**Kick-off: bag palletizing cell with a collaborative arm**

A state grain-reserve agency is tendering for its bagging depots. Staff there stack 25 kg sacks by hand, and injuries and absences stop the lines. It wants a station that takes sacks from the existing line and builds pallets beside the people who change them. We plan for 200 a year. Price counts, but so does uptime: this is a middle-priced product.

**Work**
- Woven, air-leaking sacks, 620 x 400 x 115 mm, arriving flat at 525 mm above the floor. Five a minute, with room for three to wait.
- Arm rating 40 kg at the flange, including whatever holds the sack.
- Two pallet places, so that one fills while the other is changed. Pallets are 1,200 x 1,100 x 144 mm, stand on the floor and may come either way round.
- Stacks up to 1,800 mm above the floor. Layers may slope by 5 degrees, and the sack must follow.

**Site**
- Floor plan within 5.3 x 3.4 m, pallets included. The complete station weighs 800 kg at most, without pallets and sacks.
- It changes lines about twice a year, through doors 1.8 m wide.
- Single-phase 230 V, 16 A, 3 kW at most; compressed air at 0.5 MPa.
- Dusty halls: control enclosure to IP54. Whatever touches sacks is wiped damp daily and must not rust.

**Safety and service**
- A stop must neither drop the sack nor let the arm sink. Afterwards staff must be able to free a trapped person. The site adds fencing or scanners where its risk assessment asks for them.
- Tool interface to ISO 9409-1, because later tools will be tendered separately.
- Depot fitters replace wearing parts with hand tools.

We are a builder of special machines, working in small batches. There is no money for moulds or press dies, and assembly is by fitters at benches.

# The design

**What the farthest sack demands**

The pallets stand left and right of the arm, with the sacks arriving across the front. With its long side pointing outward, a pallet puts one sack centre 1,840 mm from the arm's vertical axis in every second layer. Fourteen layers fit under the limit: 144 + 14 x 115 = 1,754 mm.

Links of 920 and 840 mm and a wrist 140 mm ahead give a working radius of 1,900 mm. The worst static load is 40 kg at that radius: 40 x 9.81 x 1.9 = 746 N m at the shoulder, before the arm's own weight.

**Why the column rises**

A fixed column is cheaper, so I test it first. The wrist axis stands 806 mm above the tines, and they carry the sack in 45 mm above the layer. From layer 2 to layer 14 the wrist must cover 1,380 mm of height. At 1,840 mm radius, the links can move it only 481 mm above or below the shoulder, 962 mm in all. No fixed height works.

A 545 mm lift puts the shoulder anywhere from 1,534 to 2,079 mm. At the farthest sack that leaves 57 mm at layer 2 and 70 mm at layer 14. The bottom layer must use the pattern whose sacks lie nearer. With short sides outward, stacks can reach about 2,100 mm.

The lift moves while the arm swings, 120 mm in 1.2 s, so its 100 mm/s hardly enters the cycle. A gantry would also reach, but its posts would stand where pallet trucks turn.

**A stiff mast inside the cabinet**

The column is 220 x 220 x 5 mm steel tube. With 1,530 N m at its top and 770 mm free above the saddle, it tilts 0.17 mrad, or 0.3 mm at the tool. It runs on two size 25 rails with four carriages. The arm's moment and the moving weight's 221 mm offset from the lift screw add up to 1,530 + 2,200 x 0.221, or about 2,000 N m. Over 200 mm and two rails that is 5 kN a carriage, against 26.5 kN.

About 225 kg moves, or 2.2 kN. The servo gives 2.39 x 2π / 0.005 x 0.9 = 2,700 N through a 25 x 5 ball screw. The screw hangs from its upper bearing, so the weight keeps it in tension. Its motor has a brake.

Mast and column are sawn and laser-cut steel, welded. Welding distorts them, so the seats carry 0.5 mm to grind off afterwards. Control gear shares the cabinet round the mast, which saves a second enclosure and its floor space. The sheet metal carries no arm load.

**Six joints from one pattern**

Four axes would serve level layers. Sloping ones need the tool tipped both ways, hence six. Each joint stacks a hollow strain wave reducer, frameless motor, brake, two encoders and drive board. A solid-shaft gearmotor would push the power cable outside every joint.

| Joint | Asked, N m | Rated / peak, N m |
|---|---|---|
| Base | acceleration only | 864 / 1,920 |
| Shoulder | about 1,530 | 1,573 / 2,392 |
| Elbow | about 730 | 787 / 1,147 |
| Wrist 1, tool plumb | about 65 | 134 / 374 |

The shoulder's rating is the reducer's mean limit; its motor would give 17 x 160 x 0.6 = 1,632 N m. The shoulder takes the base's housing and reducer with a motor stack of 50 mm instead of 25. At wrist 1, a 5 degree tilt adds about 23 N m. Holding the loaded gripper level would take about 260 N m, which is peak duty only, so sacks travel plumb.

The seven housings are sand-cast A356, with walls of 4.5 to 6 mm. A solid barrel for the largest, 250 mm across and 224 long, would weigh 30 kg before its side port, nearly all of it swarf. A simple pattern and one core avoid that, and only ends and holes are machined. Output flanges, motor housings and shafts are turned. The links are 125 x 5 mm 6061 tube, bonded and pinned into turned collars: 1,530 N m / 54,400 mm³ = 28 MPa.

Reducer flanges hold by friction. Twelve M10 at 65 mm radius, 27 kN each and friction 0.15, hold 3,160 N m. These screws are class 10.9.

The mount plate's four M12 are kept to 27 kN each, to spare the aluminium under their heads, and hold 2,110 N m against the base drive's 1,920. A torque wrench scatters by more than that 10%, so two 16 mm dowel pins take the torque, brake stops included. At the brake's 25 x 160 = 4,000 N m, and 110 mm from the axis, each carries 18.2 kN: 91 MPa in shear, and 81 MPa against the 14 mm of the column's cap in which it sits. Gear friction adds to that, but the cap's steel yields only at 235. The pins' holes are reamed through plate and cap together, once the four screws are tight.

The joints above the plate have no pins. At 27 kN each, the arm foot's eight M12 hold 8 x 27 x 0.15 x 80 = 2,590 N m, and the base's reducer flange holds 3,160. That is enough for the drive, but a full 4,000 N m would make them slip. It is also past the reducer's own peak of 2,392. The rotor's own inertia takes up part of a brake stop; how much is left for screws and reducer has to be worked out from the inertias, then tested. If it is more than 2,392 N m, the joint needs a weaker brake. The same goes for the shoulder, and for the elbow, whose brake gives 12 x 160 = 1,920 N m against a peak of 1,147.

**Getting under a leaking sack**

Suction loses its vacuum through woven cloth. Squeezing the sides at a friction of 0.3 takes about 410 N a side and deforms the sack. Two jaws with six tines each carry it from below instead.

Four tines of each jaw lie under the sack, 31 N each. At the tip, 197 mm from the bar, that is 6.1 N m on a 15 x 1 mm tube: 42 MPa. The tines are bent 304 tube, welded to their bar; acetal plates hold the sack's flanks. A 40 mm cylinder pulls 528 N on a 74 mm lever, 39 N m a jaw. Half a sack resting on the tips asks 17.

Tines need gaps, so the pick conveyor has rollers in pairs, with 26 mm from one pair to the next, and matching slots in its side walls. A tine has 5.5 mm each side. The sixth passes outside the end plate.

**Feeding and waiting**

The infeed belt spans 2,415 mm between its end rollers, enough for three sacks and nearly a fourth. Four sacks drag with about 392 N, assuming a friction of 0.4; on a 56.5 mm radius that is 22 N m. The drum motor is rated 31, so 9 are left for starting. Both conveyor frames are 304, sawn, folded and welded without moulds or press dies.

**Cables, air and stopping**

The 48 V and data bus runs through the joints' bores, with a slack turn in each to absorb rotation. Inside the column a spiral cable follows the lift. Air and the valve lead run outside in a conduit, so that no air tube has to twist a full turn within one joint. The conduit restricts joint travel, which the controller must enforce.

A stop cuts motor power, gate supply and brake supply. The shoulder brake gives 25 x 160 = 4,000 N m before gear losses. The valve centres, and pilot checks trap the air that holds the jaws. A spring-return key switch then restores gate and brake supply, but not motor power, so that one joint at a time can be let down. This needs the mains to be live.

The console's stop button sits on its flat top, at 945 mm. On the front it would end 20 mm from a passing sack, so a skewed one could press it, and a waiting one would bar the way to it. Sacks reach 525 + 115 = 640 mm, and bulging ones more.

**Assembly and service**

The base is welded and coated, then takes the mast, the cabinet shell and the wired backplate. Joints are built at the bench and joined from the base outward. Each joint's cap comes off on four screws to reach the plugs and board. The cabinet's front cover, also on four screws, opens the rails. The infeed belt is laced in place.

**Check against the brief**

- 40 kg rating: not shown yet. On estimated weights the shoulder has only 3% in hand and the elbow 7%, and the gripper, at about 15 kg, uses the whole allowance. Arm and gripper must be weighed and both torques worked out again; if they come out too high, the shoulder needs a larger reducer and the elbow a stronger motor.
- Five a minute: to be tested. The planned cycle is 10.4 s, or 5.8 a minute.
- Two pallets, either way round, to 1,800 mm: met at 1,754 mm, with the arm almost straight at the farthest sack. In the top layer only 70 mm of rise is left there, too little to come in over a neighbour. So the controller's pattern lays that sack first in its layer, and the open jaws back out along it as they rise.
- 5 degree slope: met on wrist torque, but missed for reach at the farthest sack. Leaning outward moves the wrist 806 x sin 5° = 70 mm farther out, just past the links' reach. With short sides outward it stays within reach. Longer links would use up the shoulder's 3%, so the buyer is asked: may sloping layers keep to pallets turned that way?
- Sack hand-over at 525 mm: met. Three waiting: met.
- Floor: met, 4.81 x 3.04 m with the pallets' long sides outward.
- Mass: not shown yet. The drawn pieces add up to about 750 kg by estimate, only 6% under the 800; to be weighed. If it is over, the base's beams need thinner walls.
- Doors: met, 1,505 mm with the pallet guides unbolted. There are no fork pockets, and the beams clear the floor by 24 mm, so moving needs low toe jacks and skates.
- 230 V, 3 kW: to be tested, since it holds only if the controller shares power out. Raising a full load at full stretch and 80°/s would take 1,530 x 1.4 / 0.6 = 3.6 kW, so that move runs slower.
- Air at 0.5 MPa: met, 39 N m against 17.
- IP54: to be tested.
- Damp wiping: met for tines, side plates, rollers and belt surface. The infeed's rollers under the belt are only zinc-plated.
- Safe stop: to be tested, as are contact forces, and whether the arm's foot or a reducer flange slips when a brake falls in. The arm joints have no hard stops, so the controller's limits must be safety-rated.
- Freeing a person: missed. The key switch does not release the lift or the jaws, nor work without mains. It and the controls need a battery, the lift's coupling a hexagon on which a ratchet spanner winds the arm up or down against the closed brake, to be tried out, and the jaws a hand vent, for use only once the sack is propped. Still to be worked out are the battery's size and place, the spanner's way in through the motor bell, whose holes are only 18 mm wide, and a vent for both of the jaws' air lines that nobody opens by mistake.
- ISO 9409-1: met, 80 mm circle with six M8.
- Hand-tool service: met for boards, infeed rollers and the laced belt; to be tested for the pick rollers' round belts, which have push-in connectors, since fitters can't weld belts with hand tools, but whose pull isn't proven; reducer exchange to be tested.
- Uptime: not shown. The lives of reducers, belts and the tines' welds at five sacks a minute have still to be worked out.
- Price: not costed; to be done for 200 a year before release.

One compromise still needs mending. Beside a sack already laid, the jaws must open above it, so the new one falls about 150 mm. To keep hands from under it, the site must add a scanner at each pallet place, in the stop circuit while that pallet fills and safely bypassed while it is changed. Which signals may switch that bypass has still to be worked out.

The model that follows has neither the scanners with their bypass nor the missing means of freeing a person. They, the weighing, sums and tests named above and the buyer's answer on slopes must all come before release.

design.py (build123d, millimetres) builds the pieces and their assembly, and ends with product, the parts list, where each made piece names the folder of its shop programs. Part 1 of 6:

FILE: design.py
"""Cobot bag palletizing cell: lifting column, six-axis arm, fork gripper, pick conveyor and infeed.

The origin lies on the floor under axis 1; the conveyors run along x, the cabinet's back is toward +y.
"""

from collections import defaultdict
from contextlib import contextmanager
from dataclasses import dataclass, replace
from functools import cache, partial
from math import acos, asin, atan2, cos, degrees, hypot, pi, radians, sin

from build123d import *


# ======================================== Sizes ========================================

# Base
BASE_W, SPINE_W = 1505, 700
BASE_FRONT, WING_BACK, BASE_REAR = -945, -650, 885
DECK_Z, DECK_T = 140, 6
BEAM_W, BEAM_H, BEAM_WALL, BEAM_R = 70, 110, 4, 8
BEAM_Z = DECK_Z - DECK_T - BEAM_H / 2
CROSS_YS = (WING_BACK - BEAM_W / 2, 80, 345)
GUIDE_W, GUIDE_H, GUIDE_L, GUIDE_END = 60, 100, 1430, 1810
GUIDE_Y, GUIDE_Z = BASE_FRONT + BEAM_WALL + GUIDE_W / 2, BEAM_Z - BEAM_H / 2 + BEAM_WALL + GUIDE_H / 2
GUIDE_SCREW_XS, GUIDE_HOLE_XS = (410, 510, 610), (820, 930, 1040, 1720)
ANCHOR_W, ANCHOR_L, ANCHOR_T, ANCHOR_PITCH = 100, 115, 8, 50
FRONT_ANCHOR_X, REAR_ANCHOR_X = 695, 235
FOOT_BOSS, BOSS_T, STRIP_T = 70, 20, 10
BOSS_Z = BEAM_Z - BEAM_H / 2  # flush with the beams, so that spanners slid under them reach each foot and its lock nut
SPINE_PLUG_YS = (-280, 170, 620)
TRAY_X, TRAY_W, TRAY_H, TRAY_YS = -105, 110, 25, (-230, -1540)
TRAY_SCREW_YS, TRAY_REST_Y = (-330, -800), -1518
LEAD_X, DECK_HOLE = 100, (100, 470)  # where the pallet sensors' leads leave the beam and enter the cabinet
DECK_EARTH, SHELL_EARTH, DOOR_EARTH, COVER_EARTH = (60, 620), (640, 190), (450, 560), (-30, 260)  # studs on the deck, the vent side, the door and the front

# Lift, inside the cabinet
PLATE_T = 15
MAST_W, MAST_YS = 330, (50, 375)
MAST_Z = DECK_Z + 2 * PLATE_T
MAST_BOLTS = [(x, 80) for x in (-135, 135)] + [(x, 345) for x in (-135, -45, 45, 135)]
RAIL_X, RAIL_Z, RAIL_L, RAIL_PITCH, RAIL_H = 135, 175, 890, 60, 40  # the rails run on 28 past the buffers
POST_W, POST_D, POST_H, POST_WALL, POST_R = 60, 120, 900, 8, 12
COLUMN, COLUMN_WALL, COLUMN_R, COLUMN_Z, COLUMN_L = 220, 5, 18, 335, 1060
SADDLE_W, SADDLE_H, SADDLE_T = 320, 290, 12
SKIM = 0.5  # ground off the seats and shoulders of rails, carriages, nut and motor bell after welding
CARRIAGE_ZS, CARRIAGE_W, CARRIAGE_HOLES, CARRIAGE_DEEP = (385, 585), 48, 35, 8  # size 25 standard carriage, tapped M6 8 deep
RAIL_W, RAIL_PLAY, RAIL_SHOULDER = 23, 0.2, (8, 4)  # each rail lies in a channel between two welded strips of this flat bar, and is set against one of them
CARRIAGE_SHOULDER, PUSH_BAR, PUSH_Y = (10, 6), (8, 25), 129  # flat bars on the saddle; set screws in the second push the master row of carriages against the first
SEAT_XS = (CARRIAGE_W / 2 + 2 - RAIL_X, RAIL_X - CARRIAGE_W / 2)  # where the saddle's seats begin: of the row that finds its own place, of the master row
RAIL_Y = COLUMN / 2 + SADDLE_T - SKIM + RAIL_H
SCREW_Y, SCREW_LEAD = RAIL_Y - SKIM + POST_D / 2, 5
NUT_Z, NUT_PCD, BRIDGE_Z, BELL_H, BELL_PCD, SERVO_PCD = 340, 51, 795, 95, 80, 90
BRACKET_W, BRACKET_T, NUT_SEAT_Y, NUT_BORE, SCREW_L = 180, 20, 150, 41, 650
BRACKET_TOP = NUT_Z - SKIM + BRACKET_T
BUFFER_D, BUFFER_H, BUFFER_X, BUFFER_Y = 40, 30, 46, 183  # a pair gives 11 under the drive's peak and the weight together
LIMIT, LIMIT_Y, LIMIT_ZS = (40, 26, 12), 200, (MAST_Z + BUFFER_H, BRIDGE_Z - BUFFER_H)  # switches that see the nut bracket's edge as it nears the buffers
GREASE, GREASE_XY = (30, 30, 16), (65, 228)
LIFT_RANGE = (MAST_Z + BUFFER_H - NUT_Z, BRIDGE_Z - BUFFER_H - BRACKET_TOP)  # at its top, the farthest sack tops out a stack of 2100
MOUNT, MOUNT_T, MOUNT_R, MOUNT_BOLT, MOUNT_PILOT = 240, 40, 24, 92, 130
MOUNT_PIN, MOUNT_PINS = (16, 50), [(92, 60), (-92, -60)]  # diameter and length; they take the base's torque, brake stops included
MOUNT_Z = COLUMN_Z + COLUMN_L + PLATE_T + MOUNT_T

# Cabinet
CAB_W, CAB_T, CAB_FRONT, CAB_SEAM, CAB_REAR = 350, 2, -215, -65, 820
COVER_GAP = 0.5  # between the roof's edge and the front cover, before both are coated
ROOF_Z, HUMP_Z, HUMP_YS, BACK_Z = 1080, 1355, (405, 560), 1097
HUMP_SEAM_Z, HUMP_LAP = 1185, 15  # the back comes down the hump's front, over the roof's upstand
CAB_SCREW_YS, CAB_SCREW_Z = (-100, -55, 400, 785), 155
LIP_YS, LIP_ZS, LIP_SCREW = (-88, -45), (172, 1072), (-77, 25)  # behind the front cover's seams; its screw's y, and distance from the end
VENT_Y, VENT_Z, VENT_W, VENT_H = 615, 1048, 150, 165
DOOR_YS, DOOR_ZS, DOOR_LAP = (405, 785), (210, 1040), 12
HINGE_ZS, LEAF_T, LOCK_Z, DOOR_RIB = (350, 900), 6, 625, (20, 30, 2, 4, 780)
DOOR_GAP, GASKET_T = 2, 3  # foam squeezed by a third
CAB_Z = DECK_Z + DOOR_GAP
PANEL_Y, PANEL_Z, PANEL_W, PANEL_H = 595, 590, 340, 700
LAMP_X, LAMP_Y, HOOD_W, HOOD_H = 130, 478, 170, 85
CONDUIT_D, CONDUIT_OUT, GLAND_D = 40, (105, 340), 50
CLAMP_Z, CLAMP_SCREW_ZS, LOOP_Z = 900, (-27, 27), 440  # the conduit's end on the mast; the bottom of its reserve loop
AIR_X, AIR_Z, AIR_OUT_X = -10, 572, 72
BULKHEADS, MOTOR_SOCKET = [(x, z) for x in (-95, 95) for z in (410, 325, 240)], (110, 175)  # six for 24 V and signals; the conveyors' motors have a kind of their own
DEVICE_D, GROMMET_D = 22, 15  # 22 mm panel hole of IEC 60947-5-1

# Arm: axes and links
SHOULDER_Z, UPPER_ARM, FOREARM, ELBOW_OFFSET = 1674, 920, 840, 250
BASE_ANGLE, UPPER_ANGLE, FORE_ANGLE = -2.5, 20.5, -38
TUBE_D, TUBE_WALL = 125, 5
SEAM, SEAM_SCREW_Z = 1, 11  # gap between a housing and the link that it turns; greatest distance of a socket's screws from it
LID_ZS = (-8, -3.5, -0.5)  # the output flange's lid, from the link's edge: its rim, the reducer's face, its top
CORD, CORD_ROOM, CORD_ZS = 3, 2.55, (-6.5, -2.5)  # the lid's O-ring, squeezed 15%, and its groove
REGISTER = 3  # depth to which the output flange sits over the reducer's output
SPRING_ROOM, WAVE_T = 2, 0.5  # for the wave spring behind the rotor's bearing; its strip
RING_H, RING_SCREW_Z, RING_HUB, RING_PITCH = 7, 4.5, 10, 1  # the rotor's encoder ring and its set screws; the output's ring and its thread
FOOT_D, FOOT_PCD = 226, 160
ELBOW_D, ELBOW_REAR, ELBOW_ROOM, NECK_D = 200, -104, 100, 180
HOLDER_H = 140
UPPER_HOLDERS, FORE_HOLDERS = ((245, 50), (670, -30)), ((225, 25), (615, -5))  # distance from the link's root axis, lean


@dataclass(frozen=True)
class Size:
    """One size of joint. Its z is the axis, toward the output; its x runs out through the side port."""

    name: str
    housing: tuple  # diameter, wall, z of the output end, z of the rear end
    port: tuple  # diameter, x of its face, socket diameter
    lip: tuple  # rear opening, its thickness, cap's screw circle, cap's screws
    flange: tuple  # output flange: diameter, web, radial screws, their length, depth in its socket, the screws' count
    gear: tuple  # reducer: frame size, ratio, permissible mean and peak N m, efficiency
    gear_rim: tuple  # diameter, thickness, screw circle, screws, their count and length
    gear_body: tuple  # diameter, depth below the seat, output face above it
    gear_output: tuple  # diameter, screw circle, screws, their length
    gear_input: tuple  # bore, shaft, hub, screw circle, screws, hub's face below the seat
    motor: tuple  # diameter, stator's bore, stack, end windings, rotor's bore, rated and peak N m
    case: tuple  # motor housing: diameter at the reducer, flange thickness, diameter at the motor
    bearing: tuple  # bore, diameter, width; the rotor shaft across its flats
    tail: tuple  # the cable tube's bearing in the rotor shaft: bore, diameter, width
    brake: tuple  # diameter, height, screw circle, screws
    board: tuple  # diameter, centre hole, standoffs' circle, their thread and length
    rings: tuple  # encoder rings' diameters: rotor, output
    readers: tuple  # radii of their read heads: output, rotor
    pegs: tuple  # of the bus plugs: distance from the board's edge, half their pitch
    plugs: tuple  # on the board: radii of the motor's and the brake's plug, height of the bus plugs
    leads: tuple  # diameters of the bus's bundle, of a motor lead and of the leads' bush
    kin: str = ""  # the size whose pieces it takes where it has none of its own

    def __getattr__(self, level):
        """Heights along the axis that follow from the stack."""
        seat = self.housing[2] + SEAM + LID_ZS[1] - self.gear_body[2]
        stack_top = seat - self.gear_body[1] - 2 - self.motor[3]
        bearing_top = stack_top - self.motor[2] - self.motor[3] - 2
        back = bearing_top - self.bearing[2] - SPRING_ROOM - 2
        levels = dict(
            front=self.housing[2], rear=self.housing[3], seat=seat, ledge=seat - self.case[1], under=seat - self.case[1] - 2 * self.gear_rim[3] + self.gear_rim[3] // 3,
            hub=seat - self.gear_input[5], waist=seat - self.gear_body[1] - 5, stack_top=stack_top, stack_low=stack_top - self.motor[2], bearing_top=bearing_top, back=back,
            brake_back=back - self.brake[1], board_z=back - self.brake[1] - self.board[4], ring_z=back - self.brake[1] - self.board[4] + 4,
            web=LID_ZS[1] + self.flange[1], grip=self.flange[4], tube_d=self.gear_input[0] - 2, tube_bore=self.tail[0] - 5, skirt=self.gear_rim[0] + 2 * FIT,
        )
        if level not in levels:
            raise AttributeError(level)
        return levels[level]


FIT, TIGHT, SLIP = 0.05, 0.02, 0.03  # play of a pilot or a bonded seat; interference of a bearing's seat; play of a ring that floats
LARGE = Size("Large", (250, 6, 112, -112), (222, 145, 196), (216, 10, 231, 5), (196, 14, 8, 25, 22, 12), (58, 160, 1573, 2392, 0.6), (240, 20, 226, 8, 16, 40), (195, 52, 38), (168, 130, 10, 25),
             (60, 70, 80, 70, 5, 60), (150, 116, 25, 7.5, 98, 9, 20), (205, 8, 178), (90, 115, 13, 87), (55, 80, 13), (148, 26, 164, 5), (140, 54, 116, 4, 15), (104, 68), (32, 47), (9, 11.4),
             (48, 62, 7), (10, 3.5, 9.5))
MEDIUM = Size("Medium", (208, 5, 100, -128), (196, 124, 176), (178, 9, 191, 4), (160, 10, 6, 20, 18, 12), (45, 160, 819, 1147, 0.6), (195, 16, 180, 6, 18, 30), (160, 44, 32), (134, 100, 8, 20),
              (46, 55, 64, 54, 4, 52), (115, 87, 50, 7.5, 72, 8.2, 12), (168, 5, 148), (70, 90, 10, 67), (40, 62, 12), (126, 22, 137, 4), (140, 54, 116, 4, 15), (104, 68), (32, 47), (9, 11.4),
              (48, 62, 7), (10, 3.5, 9.5), "Large")
SMALL = Size("Small", (130, 4.5, 62, -74), (120, 77, 108), (108, 7, 116, 3), (108, 7, 4, 14, 12, 8), (25, 100, 140, 204, 0.65), (115, 9, 102, 4, 12, 20), (90, 27.5, 21), (76, 57, 4, 12),
             (29, 35, 42, 35.5, 3, 33.5), (85, 63, 13, 5.5, 52, 1.4, 3.9), (94, 5, 94), (50, 65, 7, 48), (25, 42, 9), (80, 16, 88, 3), (100, 24, 72, 3, 12), (60, 43), (18.5, 27.5), (5, 3.85),
             (32, 38, 4), (6, 2, 6.5))
# With a 25 kg sack and the arm stretched out, weight asks 1530 N m of the shoulder and 730 of the elbow; their drives give 1573 and 787 for good.
# For that the shoulder has the base's joint with a motor of twice the stack, under a cap that is 12 deeper
SHOULDER_SIZE = replace(LARGE, name="Shoulder", kin="Large", motor=(150, 116, 50, 7.5, 98, 17, 25))
# The sack travels plumb, where it asks 65 N m of wrist 1; the 260 of a level tool lie within the wrists' peak only.
# Wrists 1 and 2 have the small joint's motor, brake and board behind a larger reducer, which makes them 24 wider
WRIST = replace(SMALL, name="Wrist", kin="Small", housing=(154, 4.5, 62, -64), port=(120, 88, 108), lip=(132, 7, 140, 3), flange=(108, 10, 4, 14, 12, 8), gear=(32, 160, 281, 484, 0.6),
                gear_rim=(147, 11, 132, 5, 12, 25), gear_body=(115, 32.5, 25), gear_output=(97, 72, 5, 16), gear_input=(29, 35, 42, 35.5, 3, 38.5), case=(122, 6, 94))
SHOULDER_OFFSET = LARGE.port[1] + SEAM + LARGE.front
WRIST_ASIDE, WRIST_AHEAD = (WRIST.front + SEAM + j.port[1] for j in (WRIST, SMALL))
COLLAR_L, TUBE_STOP = 85, 25
BOARD_T, MOTOR_PLUG_ANGLE, BRAKE_PLUG_ANGLE = 1.6, 90, 180
FEED_Y = 26  # the large board's fused plug, which feeds the wrists
TRANSISTOR, TRANSISTOR_X, TRANSISTOR_PITCH = (11.7, 9.9, 2.3), 14.1, 11.2  # the large bridge's six TOLL packages, in a row on either side of the motor's studs
HEAT_BLOCK, HEAT_BLOCK_X, PAD_T, PAD_ROOM = (12, 35), 15, 3, 2.2  # a bar over each row leads its heat to the cap, through a soft pad
CORE_BEND, CLIP_T, CLIP_W = 1.3, 1.2, 10  # radius of the bundle's bends, in its diameters; the band of its P-clips
LEAD_NOTCH = (14, 4)  # in the small housing's pilot, where the stator's leads pass as the drive goes in: diameter, depth

# Gripper; its origin lies on the tool axis, level with the jaws' pivots
TOOL_FLANGE_H, SENSOR_D, SENSOR_H, SENSOR_PCD = 30, 110, 34, 94
TOOL_PCD, STEM_D, STEM_BORE, STEM_L, STEM_PCD = 80, 60, 40, 207, 50  # ISO 9409-1-80-6-M8
PIVOT_Y, FRAME_X, END_R, END_T, TOP_T = 205, 200, 38, 6, 8
SPAR_Y, SPAR_W, SPAR_H, TOP_L, TOP_SCREW_X = 55, 15, 30, 200, 75
JAW_BEARING, COVER_PCD, COVER_T, SHAFT_D, JAW_BORE, ARM_X, ARM_T = (25, 37, 7), 57, 4, 26, 22, 170, 2.5
JAW_OPEN, JAW_WALL, TINE_PITCH, TINES, TINE_D, TINE_BEND = 32, 1, 150, 6, 15, 30
TINE_BAR, TINE_BAR_D, TINE_BAR_L = (57, -126), 32, 850  # outward and down from the pivot, with the jaw shut
TINE_KNEE, TINE_TIP = (23, -426), -140
INNER_BAR, INNER_BAR_D, INNER_BAR_L = (-10, -102), 25, 520
HANGER_W, HANGER_T, HANGER_Z = 15, 4, -374
SIDE_L, SIDE_ZS, SIDE_T = 750, (-275, -380), 4
TIE_D, TIE_Z = 10, -365
RAM_X, RAM_Z, RAM_BORE, RAM_STROKE, LEVER, LEVER_T, EYE_W = 105, -68, 40, 50, 74, 8, 16  # at 0.5 MPa a jaw holds 39 N m; the sack asks 12

# Pick conveyor and infeed; y counts from their centre line
LINE_Y, BED_Z = -1760, 525
GUARD_Y, GUARD_X, GUARD_T, GUARD_ZS, GUARD_LIP = 270, 470, 3, (280, 520), 50
SLOT_XS, SLOT_W, SLOT_Z = [-385 + k * TINE_PITCH for k in range(5)], 26, 405
ROLLER_D, ROLLER_L, ROLLER_AXLE, ROLLER_GAP, GROOVE_D, BELT_D = 60, 430, 14, 43, 44, 5
ROLLER_Z = BED_Z - ROLLER_D / 2
ROLLER_XS = [x + shift for x in SLOT_XS for shift in (ROLLER_GAP, TINE_PITCH - ROLLER_GAP)]
END_ROLLER_X, GROOVE_YS = SLOT_XS[0] - ROLLER_GAP, (-12, 12, 36)
SQUARE, SQUARE_WALL, SQUARE_R, STAND_Z, TOP_RAIL_Z, FOOT_PLATE_T = 50, 3, 5, 75, 345, 12
LEG_XS, LEG_Y = (-440, 200, 440), GUARD_Y - GUARD_T - SQUARE / 2
GUARD_SCREW_XS, GUARD_SLOT = [x + shift for x in SLOT_XS for shift in (40, TINE_PITCH - 40)], (-445, 400, 95)  # the upright slot's x, z and length
END_PLATE_X, END_PLATE_ZS, END_SCREW_X, END_SCREW_ZS = -515, (260, 505), -495, (308, 424)
NOSE_EYE, NOSE_EYE_SEAT = (-462.5, 110), 75  # x and y of its bracket's bend, and its place up the slope; it looks between end roller and end plate
DRIVE_X, DRIVE_Z, DRIVE_Y = ROLLER_XS[3], 215, 10
EYE_X, SWITCH_X, JUNCTION_Y = 380, -5, -40
INFEED_XS, INFEED_Y, INFEED_T, INFEED_ZS, INFEED_BELT_W, INFEED_BELT_T = (367, 2850), 200, 5, (430, 515), 350, 2  # the belt may wander 17 to either side on its rollers
NOSE_X, NOSE_D, DRUM_X = 385, 50, 2800
DRUM_D, DRUM_TORQUE = 113, 31  # the torque, in N m, starts a full belt of four sacks
SNUB_X, SNUB_D = 2705, 50  # this roller holds the return run above the tail stand and wraps it further round the drum
DRUM_AXLE, DRUM_FLATS, DRUM_TAPPED = 25, 20, 24  # the flats lie in the rails' slots, which take the motor's torque
STAND_XS, STAND_YS, TIE_TUBE_Z, TAIL_TIE_Z, HEAD_X, YOKE_Z = (1590, 2630), (-45, 165), 255, 390, 690, 420
TIE_WALL = 2  # of the tubes that only hold the infeed's stands apart
BED_X, BED_L, BED_HOLES, BED_SCREW_Z = 1585, 1169, (55, 425, 795), 500  # the slider bed's two halves meet at BED_X
BED_SCREW_XS = [BED_X + s * x for s in (-1, 1) for x in BED_HOLES]
CONSOLE_XS, CONSOLE_YS, CONSOLE_ZS, CONSOLE_RAKE = (1850, 2400), (260, 445), (415, 710, 945), 120
CONSOLE_ARM_XS, CONSOLE_BUTTONS, POLE_Y = (1930, 2230), ((1985, 625), (2055, 625)), CONSOLE_YS[1] - 20
CONSOLE_STOP = (2290, 415)  # x and y of the stop button on its flat top, which no sack reaches
CONSOLE_GLAND_XS, CONSOLE_GLAND_Y = (2080, 2290), 355  # in its floor, for the screen's cable and the stop button's

# What the cell works on
PALLET = (1200, 1100, 144)
SACK = (620, 400, 115)

# ======================================== Features ========================================

X, Y, Z, HERE = Vector(1, 0, 0), Vector(0, 1, 0), Vector(0, 0, 1), Location()
UP = (Align.CENTER, Align.CENTER, Align.MIN)
PITCH = {3: 0.5, 4: 0.7, 5: 0.8, 6: 1, 8: 1.25, 10: 1.5, 12: 1.75, 16: 2}
CLEAR = {3: 3.4, 4: 4.5, 5: 5.5, 6: 6.6, 8: 9, 10: 11, 12: 13.5}
HOLES = []  # the hole table: place and profile of each hole that has been drawn


def at(x=0, y=0, z=0, way=Z, across=None):
    """A place whose z points along way."""
    way = Vector(way).normalized()
    return Plane((x, y, z), across or (Y if abs(way.X) > 0.99 else X - way * way.X), way).location


def on_circle(diameter, count, z=0, way=Z, start=0):
    return [Rot(0, 0, start + 360 * k / count) * at(diameter / 2, 0, z, way) for k in range(count)]


def round_rim(diameter, z, count):
    """Places that look outward, for radial screws."""
    return on_circle(diameter, count, z, X, 180 / count)


def within(frame, places, lift=0):
    return [frame * place * Pos(0, 0, lift) for place in places]


def outline(points, plane=Plane.XY):
    """A face through the points; a third number rounds that corner."""
    face = Face(Wire.make_polygon([(*p[:2], 0) for p in points]))
    for p in points:
        if len(p) > 2:
            face = face.fillet_2d(p[2], [min(face.vertices(), key=lambda v: hypot(v.X - p[0], v.Y - p[1]))])
    return plane.location * face


def slab(points, thickness, plane=Plane.XY, mode=Mode.ADD):
    extrude(outline(points, plane), thickness, dir=plane.z_dir, mode=mode)


def corners(x0, y0, x1, y1, radius=0):
    return [(x, y, radius)[: 3 if radius else 2] for x, y in ((x0, y0), (x1, y0), (x1, y1), (x0, y1))]


def block(x0, y0, z0, x1, y1, z1, radius=0, mode=Mode.ADD):
    slab(corners(x0, y0, x1, y1, radius), z1 - z0, Plane.XY.offset(z0), mode)


def lead_in(points, size):
    """The profile with a chamfer on each square outside corner that is off the axis."""
    sense = sum(a[0] * b[1] - b[0] * a[1] for a, b in zip(points, points[1:] + points[:1]))
    result = []
    for before, p, after in zip(points[-1:] + points, points, points[1:] + points[:1]):
        here = Vector(*p[:2])
        u, v = Vector(*before[:2]) - here, Vector(*after[:2]) - here
        if len(p) == 2 and p[0] > 0 and abs(u.dot(v)) < 1e-6 and v.cross(u).Z * sense > 0 and min(u.length, v.length) > 2.2 * size:
            result += [tuple(here + w.normalized() * size)[:2] for w in (u, v)]
        else:
            result.append(p)
    return result


def turned(points, edge=0.5, mode=Mode.ADD):
    """Revolves (radius, z) about z."""
    revolve(outline(lead_in(points, edge) if edge else points, Plane.XZ), Axis.Z, mode=mode)


def ring(outer, inner, z0, z1, edge=0.5, mode=Mode.ADD):
    turned(corners(inner / 2, z0, outer / 2, z1), edge, mode)


def rod(place, diameter, length, mode=Mode.ADD):
    with Locations(place):
        Cylinder(diameter / 2, length, align=UP, mode=mode)


def holes(places, profile):
    """Holes that go down the z of each place; the profile is (radius, z) from the mouth to the floor."""
    HOLES.extend((place, profile) for place in places)
    tool = Solid.revolve(outline([(0, profile[0][1]), *profile, *([(0, profile[-1][1])] if profile[-1][0] else [])], Plane.XZ), 360, Axis.Z)
    with Locations(*places):
        add(tool, mode=Mode.SUBTRACT)


def drilled(places, diameter, depth, above=0):
    holes(places, [(diameter / 2, above), (diameter / 2, -depth)])


def tapped(places, size, depth):
    """Blind threads, with the tapping drill's run-on and point."""
    core, floor = round(size - PITCH[size], 1) / 2, -depth - 2 * PITCH[size]
    holes(places, [(size / 2, 0), (size / 2, -depth), (core, -depth), (core, floor), (0, floor - 0.6 * core)])


def countersunk(places, size, depth):
    head, shank = 1.12 * size + 0.3, CLEAR[size] / 2
    holes(places, [(head + 3, 3), (shank, shank - head), (shank, -depth)])


def folded(points, thickness, radius):
    """The section of a bent sheet: one face follows the points, the metal lies to their left."""
    points = [Vector(*p) for p in points]
    lefts = [Z.cross((b - a).normalized()) for a, b in zip(points, points[1:])]
    near, far = [], []
    for p, a, b in zip(points, lefts[:1] + lefts, lefts + lefts[-1:]):
        turn, q = a.cross(b).Z, p + (a + b) * (thickness / (1 + a.dot(b)))
        radii = (radius + thickness, radius) if turn > 0 else (radius, radius + thickness)
        near.append((p.X, p.Y, radii[0])[: 3 if abs(turn) > 1e-6 else 2])
        far.append((q.X, q.Y, radii[1])[: 3 if abs(turn) > 1e-6 else 2])
    return near + far[::-1]


def across_x(x):
    """Sketches in (y, z) that grow toward +x."""
    return Plane.YZ.offset(x)


def across_y(y):
    """Sketches in (x, z) that grow toward -y."""
    return Plane.XZ.offset(-y)


def box_tube(width, height, wall, radius, length, mitres=(False, False)):
    """A box section along z from 0; a mitre leaves the +x side at full length."""
    block(-width / 2, -height / 2, 0, width / 2, height / 2, length, radius)
    block(wall - width / 2, wall - height / 2, 0, width / 2 - wall, height / 2 - wall, length, radius - wall, Mode.SUBTRACT)
    for mitred, z, way in zip(mitres, (0, length), (1, -1)):
        if mitred:
            split(bisect_by=Plane((width / 2, 0, z), z_dir=(1, 0, way)))


# ======================================== The list of pieces ========================================

PIECES, MAKERS = {}, {}
STEEL, SHEET, INOX, ALLOY, CASTING = "mild steel S235", "steel DC01", "stainless steel 304", "aluminium 6061-T6", "aluminium A356"
BLACK, WHITE, SILVER, BRUSHED, BRIGHT = "#232427 paint", "#f2f3f4 paint", "#c6c7c9 paint", "#85837f steel", "stainless steel"


def listed(name, entry):
    def enter(maker):
        PIECES[name], MAKERS[name] = entry, cache(maker)
        return MAKERS[name]

    return enter


def made(name, material, finish, **more):
    return listed(name, {"folder": name.lower().replace(" ", "_"), "material": material, "finish": finish, **more})


def bought(name, what, material, finish, grams, *threads, **more):
    return listed(name, {"bought": what, "material": material, "finish": finish, "grams": grams, **({"threads": sum(threads, [])} if threads else {}), **more})


def thread(places, size, depth, male=False, pitch=None):
    return [{"male": male, "d": size, "pitch": pitch or PITCH[size], "from": tuple(p.position), "to": tuple((p * Pos(0, 0, -depth)).position)} for p in places]


# ---------------------------------------- Fasteners ----------------------------------------

HEADS = {3: (5.5, 2.5), 4: (7, 3), 5: (8.5, 4), 6: (10, 5), 8: (13, 6), 10: (16, 8), 12: (18, 10)}  # cap screws: head and key
BUTTONS = {4: (7.6, 2.2, 2.5), 5: (9.5, 2.75, 3), 6: (10.5, 3.3, 4), 8: (14, 4.4, 5), 10: (17.5, 5.5, 6)}  # head, its height, key
SCREW_NAMES = {"ISO4762": "Cap screw", "ISO7380": "Button screw", "ISO10642": "Countersunk screw"}
MOUNT_SCREW, FOOT_SCREW = (12, 55), (12, 40)  # thread and length
# The clamping force of these screws carries the joints' torque at the arm's foot and at each reducer's rim and output; at the mount plate, pins take it
FLANGE_SCREWS = [MOUNT_SCREW, FOOT_SCREW, *(screw for j in (LARGE, MEDIUM, WRIST, SMALL) for screw in ((j.gear_rim[3], j.gear_rim[5]), j.gear_output[2:]))]
SCREW_STEELS = {f"Cap screw M{size}x{length}": {"material": "steel, class 10.9", "finish": "zinc steel"} for size, length in FLANGE_SCREWS}


def hexagon(across_flats, z, height, mode=Mode.ADD):
    slab([(across_flats / 3**0.5 * cos(radians(60 * k)), across_flats / 3**0.5 * sin(radians(60 * k))) for k in range(6)], height, Plane.XY.offset(z), mode)


def make_screw(standard, size, length):
    r = size / 2
    if standard == "ISO4762":
        (head, key), top = HEADS[size], size
        crown = [(r, 0), (head / 2, 0), (head / 2, 0.9 * top), (head / 2 - 0.1 * top, top)]
    elif standard == "ISO7380":
        head, top, key = BUTTONS[size]
        crown = [(r, 0), (head / 2, 0), (head / 2, 0.15 * top), (0.4 * head, 0.65 * top), (0.65 * key, top)]
    else:
        top, key = 0, BUTTONS[size][2]
        crown = [(r, -0.62 * size), (1.12 * size, 0)]
    with BuildPart() as screw:
        turned([(0, -length), (0.8 * r, -length), (r, 0.2 * r - length), *crown, (0, top)], 0)
        hexagon(key, top - 0.4 * size, size, Mode.SUBTRACT)
    return screw.part


def make_nut(size, across_flats, height):
    with BuildPart() as nut:
        hexagon(across_flats, 0, height)
        Hole(size / 2)
    return nut.part


def make_turned(points, edge=0.5):
    with BuildPart() as part:
        turned(points, edge)
    return part.part


def make_ring(outer, inner, z0, z1, edge=0.5):
    return make_turned(corners(inner / 2, z0, outer / 2, z1), edge)


def make_set_screw(size, length):
    with BuildPart() as screw:
        ring(size, 0, -length, 0, size / 12)
        hexagon(size / 2, -size / 2, size / 2, Mode.SUBTRACT)
    return screw.part


NUTS = {"Nut M5": (5, 8, 4.7), "Nut M6": (6, 10, 5.2), "Nut M12": (12, 18, 10.8), "Thin nut M8": (8, 13, 4), "Thin nut M16": (16, 24, 8)}  # thread, across flats, height
WASHERS = {6: (12, 6.4, 1.6), 8: (16, 8.4, 1.6)}  # outside, inside, thickness
CLINCH = {4: (5.4, 7.9, 2), 6: (8.7, 11, 4)}  # clinch nuts, hard enough for stainless sheet: hole, body, its height
for name, (size, flats, height) in NUTS.items():
    listed(name, {"bought": f"ISO{4035 if name.startswith('Thin') else 4032} M{size}", "finish": BRIGHT})(partial(make_nut, size, flats, height))
for size, (outer, inner, thickness) in WASHERS.items():
    listed(f"Washer M{size}", {"bought": f"ISO7089 M{size}", "finish": BRIGHT})(partial(make_ring, outer, inner, 0, thickness, 0))
for size, (hole, body, height) in CLINCH.items():
    listed(f"Clinch nut M{size}", {"bought": f"CLINCH M{size}", "material": "hardened stainless steel A286", "finish": BRIGHT})(
        partial(make_turned, [(size / 2, -0.9), (hole / 2, -0.9), (hole / 2, 0), (body / 2, 0), (body / 2, height), (size / 2, height)], 0))
for size, length in ((3, 6), (6, 8), (6, 12), (6, 16)):
    listed(f"Set screw M{size}x{length}", {"bought": f"ISO4026 M{size}x{length}", "finish": BRIGHT})(partial(make_set_screw, size, length))
bought("Earth stud", "earthing weld stud M6 x 12 with flange 14", "stainless steel", BRIGHT, 5, thread([at(z=12)], 6, 12, True))(
    partial(make_turned, [(0, -2), (7, -2), (7, 0), (3, 0), (3, 11.4), (2.4, 12), (0, 12)], 0))
bought("Weld nut M8", "weld nut DIN 929 M8", "stainless steel", BRIGHT, 6, thread([at(z=6.5)], 8, 6.5))(partial(make_nut, 8, 14, 6.5))
RIVET_SEAT = [(6, 1), (4.5, -0.5)]  # a hole of 9, countersunk for the rivet nut's head
bought("Rivet nut M6", "blind rivet nut M6, reduced head, sheet 0.5-3", "stainless steel", BRIGHT, 3.4, thread([at(z=-4.7)], 6, 6.5), set=True)(
    partial(make_turned, [(3, -11.2), (4.45, -11.2), (4.45, -4.6), (6, -4.6), (6, -3), (4.5, -3), (4.5, -0.5), (5, 0), (3.6, 0), (3.6, -4.7), (3, -4.7)], 0))
LUG_END = (14, 0, 14)  # where the earth lead leaves its terminal


@bought("Earth terminal", "ring terminal M6 for 2.5 mm2, bent up, with toothed washer", "brass", "nickel", 3)
def make_earth_terminal():
    with BuildPart() as terminal:
        block(-6, -6, 0, LUG_END[0] + 4, 6, 2, 4)
        rod(at(LUG_END[0]), 6.5, LUG_END[2])
        drilled([at(z=2)], 6.4, 2)
    return terminal.part


bought("Panel nut", "panel nut M22 x 1.5", "brass", "nickel", 12, thread([at(z=6)], DEVICE_D, 6, pitch=1.5))(partial(make_nut, DEVICE_D, 27, 6))


GLAND_M, GLAND_H = 16, 23
bought("Gland lock nut", "lock nut M16 x 1.5", "PA6", "black plastic", 2, thread([at(z=5)], GLAND_M, 5, pitch=1.5))(partial(make_nut, GLAND_M, 22, 5))


@bought("Cable gland", "cable gland M16 x 1.5 with sealing ring, for cables of 4.5 to 10, IP68", "PA6", "black plastic", 7, thread([at()], GLAND_M, 8, True, 1.5))
def make_cable_gland():
    """Its seal, which closes on the cable, is drawn open"""
    with BuildPart() as gland:
        turned([(0, -8), (GLAND_M / 2, -8), (GLAND_M / 2, 0), (9.25, 0), (9.25, GLAND_H, 3.5), (0, GLAND_H)], 0)
        for z, height in ((1, 4.5), (9, 9)):
            hexagon(19, z, height)
        drilled([at(z=GLAND_H)], 10.2, GLAND_H + 8)
    return gland.part


def make_device(head, reach=40):
    """A unit for a 22 mm panel hole; head is its profile above the panel."""
    with BuildPart() as device:
        turned([(0, -reach), (10, -reach), (10, -14), (DEVICE_D / 2, -14), (DEVICE_D / 2, 0), *head], 0)
    return device.part


PUSH_HEAD = [(15, 0), (15, 11, 1.5), (11, 11), (11, 14, 1), (0, 14)]
for name, what, material, finish, grams, head in (
    ("Stop button", "emergency stop button 22 mm, twist release, 2 NC, 6 A", "PA6", "#d01c1c plastic", 70, [(15, 0), (15, 14), (11, 14), (11, 22), (20, 24), (20, 36, 5), (0, 38)]),
    ("Start button", "push button 22 mm, green, 1 NO, 24 V", "PA6", "#3aa650 plastic", 40, PUSH_HEAD),
    ("Reset button", "push button 22 mm, blue, 1 NO, 24 V", "PA6", "#2c47a8 plastic", 40, PUSH_HEAD),
    ("Release switch", "key switch 22 mm, spring return, 2 NO, 60 V DC 4 A", "PA6", "black plastic", 70, [(15, 0), (15, 11, 1.5), (9, 11), (9, 20, 1), (0, 20)]),
    ("Isolator", "rotary isolator 22 mm, two poles, 230 V 25 A", "PA6", "#d01c1c plastic", 120, [(32, 0), (32, 8, 2), (18, 8), (16, 32, 3), (0, 32)]),
    ("Beacon", "LED signal lamp 70 mm, green, 24 V 3 W", "PC", "#4dea86 plastic", 160, [(36, 0), (36, 18), (34, 18), (33, 82, 14), (0, 82)]),
    ("Bulkhead socket", "circular signal socket for a hole of 22, mouth 14, 12 poles, 30 V 3 A, IP65, with its own coding insert", "brass", "nickel", 45, [(13.5, 0), (13.5, 4), (10, 4), (10, 15, 1), (7, 15), (7, 6), (0, 6)]),
    ("Air coupling", "bulkhead quick coupling M22 for air tube 8", "brass", "nickel", 50, [(13.5, 0), (13.5, 4), (8, 4), (8, 12, 1), (0, 12)]),
    ("Mains inlet", "panel inlet M22, 3 poles, 230 V 16 A, IP65", "PA6", "black plastic", 60, [(17, 0), (17, 5), (14, 5), (14, 28, 1), (10, 28), (10, 10), (0, 10)]),
):
    bought(name, what, material, finish, grams, thread([at()], DEVICE_D, 14, True, 1.5))(partial(make_device, head))


POWER_M, POWER_MOUTH, POWER_ZS, POWER_KEY, POWER_PLUG_L = 23, 19, (6, 18), 3, 52  # M23 power connector: coupling thread, mouth, its floor and rim, width of its key
POWER_NAME = "M23 power connector, 8 poles and earth, keyed, 630 V 20 A, IP67"


@bought("Motor socket", f"panel socket of an {POWER_NAME}", "zinc", "nickel", 70, thread([at()], DEVICE_D, 14, True, 1.5), thread([at(z=POWER_ZS[1])], POWER_M, 8, True, 1))
def make_motor_socket():
    """No signal plug enters its keyed mouth, and its plug fits no signal socket."""
    (floor, rim), mouth = POWER_ZS, POWER_MOUTH / 2
    with BuildPart() as socket:
        add(make_device([(16, 0), (16, 4), (POWER_M / 2, 4), (POWER_M / 2, rim), (mouth, rim), (mouth, floor), (0, floor)]))
        block(mouth - 2, -POWER_KEY / 2, floor, mouth + 1, POWER_KEY / 2, rim - 1)
    return socket.part


@bought("Motor plug", f"cable plug of an {POWER_NAME}", "zinc", "#3a3d42 paint", 110, thread([at(z=POWER_ZS[1])], POWER_M, 8, pitch=1))
def make_motor_plug():
    """z = 0 is the panel; its coupling nut is drawn as one with it"""
    (floor, rim), nose = POWER_ZS, POWER_MOUTH / 2 - 0.1
    with BuildPart() as plug:
        turned([(0, floor + 0.5), (nose, floor + 0.5), (nose, rim), (POWER_M / 2, rim), (POWER_M / 2, rim - 8), (14, rim - 8), (14, rim + 8), (12, rim + 8), (12, POWER_PLUG_L - 10), (8, POWER_PLUG_L), (0, POWER_PLUG_L)], 0)
        block(nose - 2.1, -POWER_KEY / 2 - 0.1, floor, nose + 1, POWER_KEY / 2 + 0.1, rim, mode=Mode.SUBTRACT)
    return plug.part


@bought("Stop label", "yellow collar for an emergency stop button, 60 mm", "PC", "#f0c814 plastic", 6)
def make_stop_label():
    with BuildPart() as label:
        ring(60, DEVICE_D + 0.5, 0, 2)
    return label.part


# ======================================== Arm ========================================


def port_mouth(j):
    """The side port's socket; z points into it."""
    return at(j.port[1], 0, 0, -X, Z)


def seam_screws(j, diameter):
    """The radial screws of a socket, in its own frame."""
    return round_rim(diameter, min(j.grip - j.flange[2], SEAM_SCREW_Z), j.flange[5])


def rim_screws(j, z=0):
    return on_circle(j.gear_rim[2], j.gear_rim[4], z, start=180 / j.gear_rim[4])


def output_screws(j, z=0):
    return on_circle(j.gear_output[1], 12, z, start=15)


def rotor_screws(j, z=0):
    return on_circle(j.gear_input[3], 6, z, -Z)


def brake_screws(j, z=0):
    return on_circle(j.brake[2], 4, z, -Z, 45)


def board_screws(j, z=0):
    return on_circle(j.board[2], 4, z, -Z, 45)


def cap_screws(j, z=0):
    return on_circle(j.lip[2], 4, z, -Z, 45)


NECK_Z = ELBOW_OFFSET - MEDIUM.front - SEAM
NECK_MOUTH = at(0, 0, NECK_Z, -Z)


def make_tee(j, barrel, stock=0):
    """The outside of a housing: a barrel of (radius, z) with the side port blended in; stock lengthens its three ends."""
    reach = j.port[0]
    with BuildPart() as tee:
        turned([(0, -reach), (barrel[0][0], -reach), (barrel[0][0], reach), (0, reach)], 0)
        rod(at(way=X), j.port[0], j.port[1] + stock)
        fillet([e for e in tee.edges() if e.geom_type not in (GeomType.CIRCLE, GeomType.LINE)], j.housing[1] - 1.5)
        low, high = barrel[0][1] - stock, barrel[-1][1] + stock
        block(-reach, -reach, -2 * reach, reach, reach, low, mode=Mode.SUBTRACT)
        block(-reach, -reach, high, reach, reach, 2 * reach, mode=Mode.SUBTRACT)
        if len(barrel) > 2:
            turned([*barrel[1:-1], (barrel[-1][0], high), (barrel[1][0] + 1, high), (barrel[1][0] + 1, barrel[1][1])], 0, Mode.SUBTRACT)
    return tee.part


def make_room(j, bore, top, prints=0):
    """The cored inside: bore is (radius, z) from the rear to the output end; the port's chamber stays below top."""
    wall, floor = j.housing[1], j.port[1] - j.grip
    with BuildPart() as room:
        rod(at(way=X), j.port[0] - 2 * wall, floor - wall)
        rod(at(way=X), j.port[2] - 16, j.port[1])
        block(-1, -j.port[0], bore[1][1], 2 * j.port[1], j.port[0], top, mode=Mode.INTERSECT)
        rod(at(floor + 3, way=X), j.port[2] - 6, j.grip + prints)
        turned([(0, bore[0][1] - prints), (bore[0][0], bore[0][1] - prints), *bore[1:-1], (bore[-1][0], bore[-1][1] + prints), (0, bore[-1][1] + prints)], 0)
    return room.part


def joint_barrel(j):
    return [(j.housing[0] / 2, j.rear), (j.housing[0] / 2, j.front)]


def joint_bore(j, stock=0):
    inner, mouth, seat, skirt, lip = j.housing[0] / 2 - j.housing[1], j.lip[0] / 2 - stock, j.case[0] / 2 + 0.5 - stock, (j.gear_rim[0] + 1) / 2 - stock if stock else j.skirt / 2, j.rear + j.lip[1]
    return [(mouth, j.rear), (mouth, lip), (inner, lip, 3), (inner, j.under, 3), (seat, j.under), (seat, j.ledge + stock), (skirt, j.ledge + stock), (skirt, j.front)]


ELBOW_BARREL = [(ELBOW_D / 2, ELBOW_REAR), (ELBOW_D / 2, 104), (NECK_D / 2, 122), (NECK_D / 2, NECK_Z)]


def elbow_bore(stock=0):
    j = MEDIUM
    inner, mouth, socket, lip, floor = ELBOW_D / 2 - j.housing[1], j.lip[0] / 2 - stock, j.flange[0] / 2 - stock, ELBOW_REAR + j.lip[1], NECK_Z - j.grip
    return [(mouth, ELBOW_REAR), (mouth, lip), (inner, lip, 3), (inner, 102), (NECK_D / 2 - 6, floor - 9), (70, floor - 6), (70, floor + stock), (socket, floor + stock), (socket, NECK_Z)]


def port_socket(j):
    radius = j.port[2] / 2
    holes([port_mouth(j) * Rot(180, 0, 0)], [(radius + 0.5, 0), (radius, -0.5), (radius, -j.grip)])
    countersunk(within(port_mouth(j), seam_screws(j, j.port[0])), j.flange[2], (j.port[0] - j.port[2]) / 2 + 1)


def notch_radius(j):
    return (j.case[0] + 1 - LEAD_NOTCH[0]) / 2 + LEAD_NOTCH[1]


def make_housing(j):
    """The skirt is the reducer's pilot, and the O-ring's track."""
    with BuildPart() as housing:
        add(make_tee(j, joint_barrel(j)))
        add(make_room(j, joint_bore(j), j.under), mode=Mode.SUBTRACT)
        port_socket(j)
        holes([at(z=j.front)], [(j.skirt / 2 + 0.5, 0), (j.skirt / 2, -0.5)])  # lead-in for the O-ring
        drilled(rim_screws(j, j.ledge), j.gear_rim[3], j.ledge - j.under + 1)
        tapped(cap_screws(j, j.rear), j.lip[3], j.lip[1] + 3.5)
        if j is SMALL:
            rod(Rot(0, 0, MOTOR_PLUG_ANGLE) * at(notch_radius(j), 0, j.under), LEAD_NOTCH[0], j.ledge - j.under, Mode.SUBTRACT)
    return housing.part


@made("Elbow housing", CASTING, SILVER)
def make_elbow_housing():
    j = MEDIUM
    with BuildPart() as housing:
        add(make_tee(j, ELBOW_BARREL))
        add(make_room(j, elbow_bore(), ELBOW_ROOM), mode=Mode.SUBTRACT)
        port_socket(j)
        countersunk(within(NECK_MOUTH, seam_screws(j, NECK_D)), j.flange[2], (NECK_D - j.flange[0]) / 2 + 1)
        tapped(cap_screws(j, ELBOW_REAR), j.lip[3], j.lip[1] + 3.5)
    return housing.part


CAP_SEAT, CAP_NOTCH, CAP_WALL = 3, 10, 3  # metal under the heads of a cap's screws; the notches in which the large caps' screws sit; its wall
CAP_HS = {"Large": 12, "Shoulder": 24, "Medium": 30}

def make_cap(j, height, diameter=None, dome=0, edge=6):
    """z = 0 lies on the housing's rear face; the cap stands toward -z."""
    outer, pilot, wall = (diameter or j.housing[0]) / 2, j.lip[0] / 2 - 2 * FIT, CAP_WALL
    crown = [(outer, -CAP_SEAT - 1), (outer - dome, -height, 20)] if dome else [(outer, -height, edge)]
    hollow = [(0, wall - height), (pilot - dome - wall + bool(dome) * 8, wall - height), *([(pilot - wall, -2)] if dome else [])]
    with BuildPart() as cap:
        turned([*hollow, (pilot - wall, 3), (pilot, 3), (pilot, 0), (outer, 0), *crown, (0, -height)])
        drilled(cap_screws(j, -CAP_SEAT), CLEAR[j.lip[3]], CAP_SEAT + 0.3)
        if j is LARGE:
            with BuildSketch(Plane.XY.offset(-height)), PolarLocations(j.lip[2] / 2 + CAP_NOTCH, 4, 45):
                SlotCenterToCenter(2 * CAP_NOTCH, CAP_NOTCH)
            extrude(amount=height - CAP_SEAT, mode=Mode.SUBTRACT)
        else:
            drilled(cap_screws(j, -height), HEADS[j.lip[3]][0] + 0.7, height - CAP_SEAT)
    return cap.part


def motor_leads(j):
    """The mouth of the hole for the stator's leads."""
    return Rot(0, 0, MOTOR_PLUG_ANGLE) * at(j.case[2] / 2, 0, (j.stack_low + j.bearing_top) / 2, X)


def motor_wall(j):
    return (j.case[2] - j.motor[0]) / 2 + 2


def clip_centre(j):
    """The bundle in its P-clip, from the clip's screw: along the foot, and above it."""
    return j.leads[0] / 2 + 8, j.leads[0] / 2 + CLIP_T


def clip_seat(j):
    """The clip's screw, in the thick wall round the bearing; the bundle then lies in the side port's middle plane."""
    aside, above = clip_centre(j)
    return Rot(0, 0, -degrees(atan2(aside, j.case[2] / 2 + above))) * at(j.case[2] / 2, 0, (j.back + j.bearing_top) / 2, X)


def make_motor_housing(j):
    upper, outer, rim = j.case[0] / 2, j.case[2] / 2, j.gear_rim[0] / 2 - 0.5
    pilot, stator, bearing = (j.gear_body[0] + FIT) / 2, (j.motor[0] + FIT) / 2, (j.bearing[1] + SLIP) / 2
    step, floor = j.seat - j.gear_body[1] - 1, j.bearing_top - j.bearing[2] - SPRING_ROOM
    with BuildPart() as case:
        turned([(outer, j.back), *[(outer, j.waist), (upper, j.waist)] * (upper > outer), (upper, j.ledge), (rim, j.ledge), (rim, j.seat), (pilot, j.seat), (pilot, step), (stator, step),
                (stator, j.stack_low), (stator - 2, j.stack_low), (stator - 2, j.bearing_top), (bearing, j.bearing_top), (bearing, floor), (bearing - 3, floor), (bearing - 3, j.back)])
        drilled(rim_screws(j, j.seat), CLEAR[j.gear_rim[3]], j.case[1])
        tapped(brake_screws(j, j.back), j.brake[3], j.brake[3] + 4)
        drilled([motor_leads(j)], j.leads[2], motor_wall(j) + 1)
        if j is not MEDIUM:
            tapped([clip_seat(j)], 4, 9)
    return case.part


ROTOR_WEB = 5


def rotor_end(j):
    """Diameter of the shaft behind its bearing, which slides freely up to its seat."""
    return j.bearing[0] - 0.2


def make_rotor_shaft(j):
    journal, seat, bore, hub, inner = (j.bearing[0] + TIGHT / 2) / 2, (j.motor[4] - FIT) / 2, (j.tail[1] + SLIP) / 2, (j.gear_input[2] + FIT) / 2, j.gear_input[0] / 2
    end, relief, low = j.ring_z + 3, rotor_end(j) / 2, j.bearing_top - j.bearing[2]
    with BuildPart() as shaft:
        turned([(bore, end), (relief, end), (relief, low - 1), (journal, low), (journal, j.bearing_top), (seat, j.bearing_top), (seat, j.stack_top), (seat + 2.5, j.stack_top),
                (seat + 2.5, j.hub + 2), (hub, j.hub + 2), (hub, j.hub), (inner, j.hub), (inner, j.hub - ROTOR_WEB), (bore, j.hub - ROTOR_WEB)], 0.3)
        for x in (-j.bearing[0] - j.bearing[3] / 2, j.bearing[3] / 2):  # two flats drive the brake's hub and seat the ring's set screws
            block(x, -relief, end, x + j.bearing[0], relief, j.back - 1, mode=Mode.SUBTRACT)
        drilled(within(Pos(0, 0, j.hub), [p * Rot(180, 0, 0) for p in rotor_screws(j)]), CLEAR[j.gear_input[4]], ROTOR_WEB)
    return shaft.part


def seam_threads(j, diameter, outside):
    tapped(seam_screws(j, diameter), j.flange[2], j.flange[3] - (outside - diameter) / 2 + 2)


def cord_groove(j):
    return *CORD_ZS, j.skirt - 2 * CORD_ROOM


def make_output_flange(j, finished=True):
    """z = 0 is the mouth of the socket that it enters; below it, a lid closes the housing."""
    outer, lid, bore, pocket = j.flange[0] / 2 - FIT, j.skirt / 2 - 0.25, (j.tail[0] + FIT) / 2, (j.gear_output[1] + HEADS[j.gear_output[2]][0]) / 2 + 0.5
    (low, face, top), (z0, z1, floor), register = LID_ZS, cord_groove(j), (j.gear_output[0] + FIT) / 2
    with BuildPart() as flange:
        turned([(lid - 6, low), (lid, low), (lid, top), (outer, top), (outer, j.grip), (pocket, j.grip), (pocket, j.web), (bore, j.web), (bore, face),
                (register, face), (register, face - REGISTER), (lid - 6, face - REGISTER)])
        if finished:
            ring(j.skirt, floor, z0, z1, 0, Mode.SUBTRACT)
            drilled(output_screws(j, j.web), CLEAR[j.gear_output[2]], j.flange[1])
            seam_threads(j, j.flange[0], NECK_D if j is MEDIUM else j.port[0])
    return flange.part


def make_cord(j):
    z0, z1, floor = cord_groove(j)
    with BuildPart() as cord, Locations((0, 0, (z0 + z1) / 2)):
        Torus((floor + CORD) / 2, CORD / 2)
    return cord.part


def cable_tube_length(j):
    return j.front + SEAM + j.web - j.ring_z


def make_cable_tube(j):
    """z = 0 is its rear end, whose thread draws the bearing against a shoulder; the other shoulder stands on the output flange."""
    length, outer, bore, spigot, journal = cable_tube_length(j), j.tube_d / 2, j.tube_bore / 2, j.tail[0] / 2, (j.tail[0] - SLIP) / 2
    rear, front = RING_HUB + j.tail[2], length - j.flange[1]
    with BuildPart() as tube:
        turned([(bore, 0), (journal, 0), (journal, rear), (outer, rear), (outer, front), (spigot, front), (spigot, length), (bore, length)], 0.3)
    return tube.part


COLLAR_D, COLLAR_SCREW_Z = 141, -65


def tube_screws(diameter, z):
    return round_rim(diameter, z, 4)


def make_collar(j):
    """Joins a link tube to a side port; z = 0 is the port's mouth."""
    spigot, socket, bore, nose = j.port[2] / 2 - FIT, TUBE_D / 2 + 2 * FIT, min(TUBE_D / 2 - TUBE_WALL, j.port[2] / 2 - 14), COLLAR_D / 2
    if j is WRIST:
        outside, inside = [(j.port[0] / 2, 0), (j.port[0] / 2, -3), (nose, -14, 6), (nose, 8 - COLLAR_L), (nose - 4, -COLLAR_L)], [(bore, j.grip)]
    else:
        rim, step = j.port[0] / 2 - 6, j.port[0] / 2 - 26
        outside = [(rim, 0), (rim, -16, 5), (step, -30, 5), (step, -48), (nose, -54), (nose, 4 - COLLAR_L), (nose - 4, -COLLAR_L)]
        inside = [(bore, 8 - TUBE_STOP), (spigot - 20, -2), (spigot - 20, j.grip)]
    with BuildPart() as collar:
        turned([(spigot, j.grip), (spigot, 0), *outside, (socket, -COLLAR_L), (socket, -TUBE_STOP), (bore, -TUBE_STOP), *inside])
        seam_threads(j, j.port[2], j.port[0])
        drilled(tube_screws(COLLAR_D, COLLAR_SCREW_Z), 6, nose - socket + 1)
    return collar.part


UPPER_TUBE_L = UPPER_ARM - LARGE.port[1] - MEDIUM.port[1] - 2 * TUBE_STOP
FORE_TUBE_L = FOREARM - MEDIUM.port[1] - WRIST.port[1] - 2 * TUBE_STOP


def make_link_tube(length):
    with BuildPart() as tube:
        ring(TUBE_D, TUBE_D - 2 * TUBE_WALL, 0, length, 0)
        for z in (-COLLAR_SCREW_Z - TUBE_STOP, length + COLLAR_SCREW_Z + TUBE_STOP):
            drilled(tube_screws(TUBE_D, z), 6.1, TUBE_WALL + 1)
    return tube.part


FOOT_H, FOOT_FLOOR = SHOULDER_Z - LARGE.front - SEAM - MOUNT_Z, 20
FOOT_MOUTH = at(0, 0, FOOT_H, -Z)


@made("Arm foot", ALLOY, SILVER)
def make_arm_foot():
    j, outer, pilot = LARGE, FOOT_D / 2, (MOUNT_PILOT - FIT) / 2
    socket, floor = j.flange[0] / 2, FOOT_H - j.grip
    with BuildPart() as foot:
        turned([(pilot - 5, -5), (pilot, -5), (pilot, 0), (outer, 0), (outer, FOOT_H), (socket, FOOT_H), (socket, floor), (socket - 3, floor), (socket - 3, FOOT_FLOOR), (pilot - 5, FOOT_FLOOR)])
        drilled(on_circle(FOOT_PCD, 8, FOOT_FLOOR), CLEAR[12], FOOT_FLOOR)
        countersunk(within(FOOT_MOUTH, seam_screws(j, FOOT_D)), j.flange[2], outer - socket + 1)
    return foot.part


bought("Foot cover strip", "self-adhesive cover strip 24 x 0.3, silver", "PET", SILVER, 7, flexible=True)(partial(make_ring, FOOT_D + 0.6, FOOT_D, FOOT_H - 26, FOOT_H - 2, 0))


def board_flat(j):
    """x of the flat on the board's rim, past which the cable runs to the side port."""
    return j.board[0] / 2 - 9


def board_hole(j):
    return {3: 3.2, 4: 4.3}[j.board[3]]


def peg_xs(j):
    return -j.board[1] / 2 - 1.5 - j.pegs[0], board_flat(j) - j.pegs[0]


def make_drive_board(j):
    with BuildPart() as board:
        ring(j.board[0], j.board[1], 0, BOARD_T, 0)
        block(board_flat(j), -j.board[0], 0, j.board[0], j.board[0], BOARD_T, mode=Mode.SUBTRACT)
        drilled(within(Rot(180, 0, 0), board_screws(j, -BOARD_T)), board_hole(j), BOARD_T)
        drilled([at(x, s * j.pegs[1], BOARD_T) for x in peg_xs(j) for s in (-1, 1)], 3, BOARD_T)
        if j is LARGE:
            drilled([at(board_flat(j) - SMALL.pegs[0], FEED_Y + s * SMALL.pegs[1], BOARD_T) for s in (-1, 1)], 3, BOARD_T)
    return board.part


# Bought parts of a joint; each is drawn at its height in the joint, the reducer's from its seat.


def make_reducer_case(j):
    rim, body, shaft, output = j.gear_rim[0] / 2, j.gear_body[0] / 2, j.gear_input[1] / 2 + 0.4, j.gear_output[0] / 2 + 0.4
    low, high = -j.gear_body[1], j.gear_body[2] - REGISTER - 1
    with BuildPart() as case:
        turned([(shaft, low), (body, low), (body, 0), (rim, 0), (rim, j.gear_rim[1]), (body, j.gear_rim[1]), (body, high), (output, high), (output, 2), (shaft, 2)])
        drilled(rim_screws(j, j.gear_rim[1]), CLEAR[j.gear_rim[3]], j.gear_rim[1])
    return case.part


def make_reducer_output(j):
    with BuildPart() as output:
        ring(j.gear_output[0], j.gear_input[1] + 0.8, 2.3, j.gear_body[2])
        drilled(output_screws(j, j.gear_body[2]), j.gear_output[2], 1.5 * j.gear_output[2])
    return output.part


def make_wave_generator(j):
    bore, shaft, hub, low, step = *(d / 2 for d in j.gear_input[:3]), -j.gear_input[5], -j.gear_body[1] - 0.4
    with BuildPart() as generator:
        turned([(bore, low), (hub, low), (hub, step), (shaft, step), (shaft, j.gear_body[2] - 1), (bore, j.gear_body[2] - 1)])
        drilled(rotor_screws(j, low), j.gear_input[4], j.gear_input[4] + 2.5)
    return generator.part


def make_stator(j):
    with BuildPart() as stack:
        ring(*j.motor[:2], j.stack_low, j.stack_top)
        with Locations((0, 0, j.stack_low)), PolarLocations(j.motor[1] / 2, 12):
            Box(3, 1.5, j.motor[2], align=UP, mode=Mode.SUBTRACT)  # slot mouths
    return stack.part


def make_windings(j):
    with BuildPart() as windings:
        for z in (j.stack_low - j.motor[3], j.stack_top):
            ring(j.motor[0] - 6, j.motor[1] + 4, z, z + j.motor[3], 1.2)
    return windings.part


BRAKE_FLANGE = 3


def make_brake(j):
    outer, bore, disc = j.brake[0] / 2, j.bearing[0] / 2 + 4.5, j.back - BRAKE_FLANGE - 2
    with BuildPart() as brake:
        turned([(bore, j.back), (j.case[2] / 2, j.back), (j.case[2] / 2, j.back - BRAKE_FLANGE), (outer, j.back - BRAKE_FLANGE), (outer, j.brake_back), (bore, j.brake_back),
                (bore, disc - 3.2), (outer - 3, disc - 3.2), (outer - 3, disc + 0.2), (bore, disc + 0.2)], 0)
        drilled(brake_screws(j, j.back - BRAKE_FLANGE), CLEAR[j.brake[3]], BRAKE_FLANGE)
        drilled(board_screws(j, j.brake_back), j.board[3], 7)
    return brake.part


def make_brake_disc(j):
    """Its hub lies between the ends of the shaft's flats and the rotor's encoder ring."""
    bore, flat, disc = rotor_end(j) + FIT, (j.bearing[3] + FIT) / 2, j.back - BRAKE_FLANGE - 2
    with BuildPart() as hub:
        ring(j.bearing[0] + 8, 0, j.ring_z + RING_H, j.back - 1)
        ring(j.brake[0] - 8, 0, disc - 3, disc, 0)
        with BuildSketch(Plane.XY.offset(j.ring_z)):
            Circle(bore / 2)
            Rectangle(2 * flat, bore, mode=Mode.INTERSECT)
        extrude(amount=j.back - j.ring_z, mode=Mode.SUBTRACT)
    return hub.part


def ring_screws(j, diameter):
    return on_circle(diameter, 2, j.ring_z + RING_SCREW_Z, X)


def make_rotor_ring(j):
    with BuildPart() as carrier:
        ring(j.rings[0], rotor_end(j) + FIT, j.ring_z, j.ring_z + RING_H)
        drilled(ring_screws(j, j.rings[0]), 3, (j.rings[0] - j.bearing[3]) / 2)
    return carrier.part


def make_output_ring(j):
    with BuildPart() as carrier:
        ring(j.rings[1], j.tail[0], j.ring_z, j.ring_z + 2.4, 0)
        ring(j.tail[0] + 7, j.tail[0], j.ring_z, j.ring_z + RING_HUB, 0)
        drilled(on_circle(j.tail[0] + 3.5, 2, j.ring_z, -Z), 2, 4)  # for a pin spanner
    return carrier.part


def make_wave_spring(j, waves=3):
    """It is drawn 0.2 into the bearing that it presses."""
    radius, swing, middle = j.bearing[1] / 2 - 1.8, (SPRING_ROOM + 0.2 - WAVE_T) / 2, j.bearing_top - j.bearing[2] + 0.1 - SPRING_ROOM / 2
    with BuildPart() as spring:
        for angle in range(0, 360, 10):
            with BuildSketch(Plane.XZ.rotated((0, 0, angle))), Locations((radius, middle + swing * sin(radians(waves * angle)))):
                Rectangle(2.4, WAVE_T)
        loft()
    return spring.part
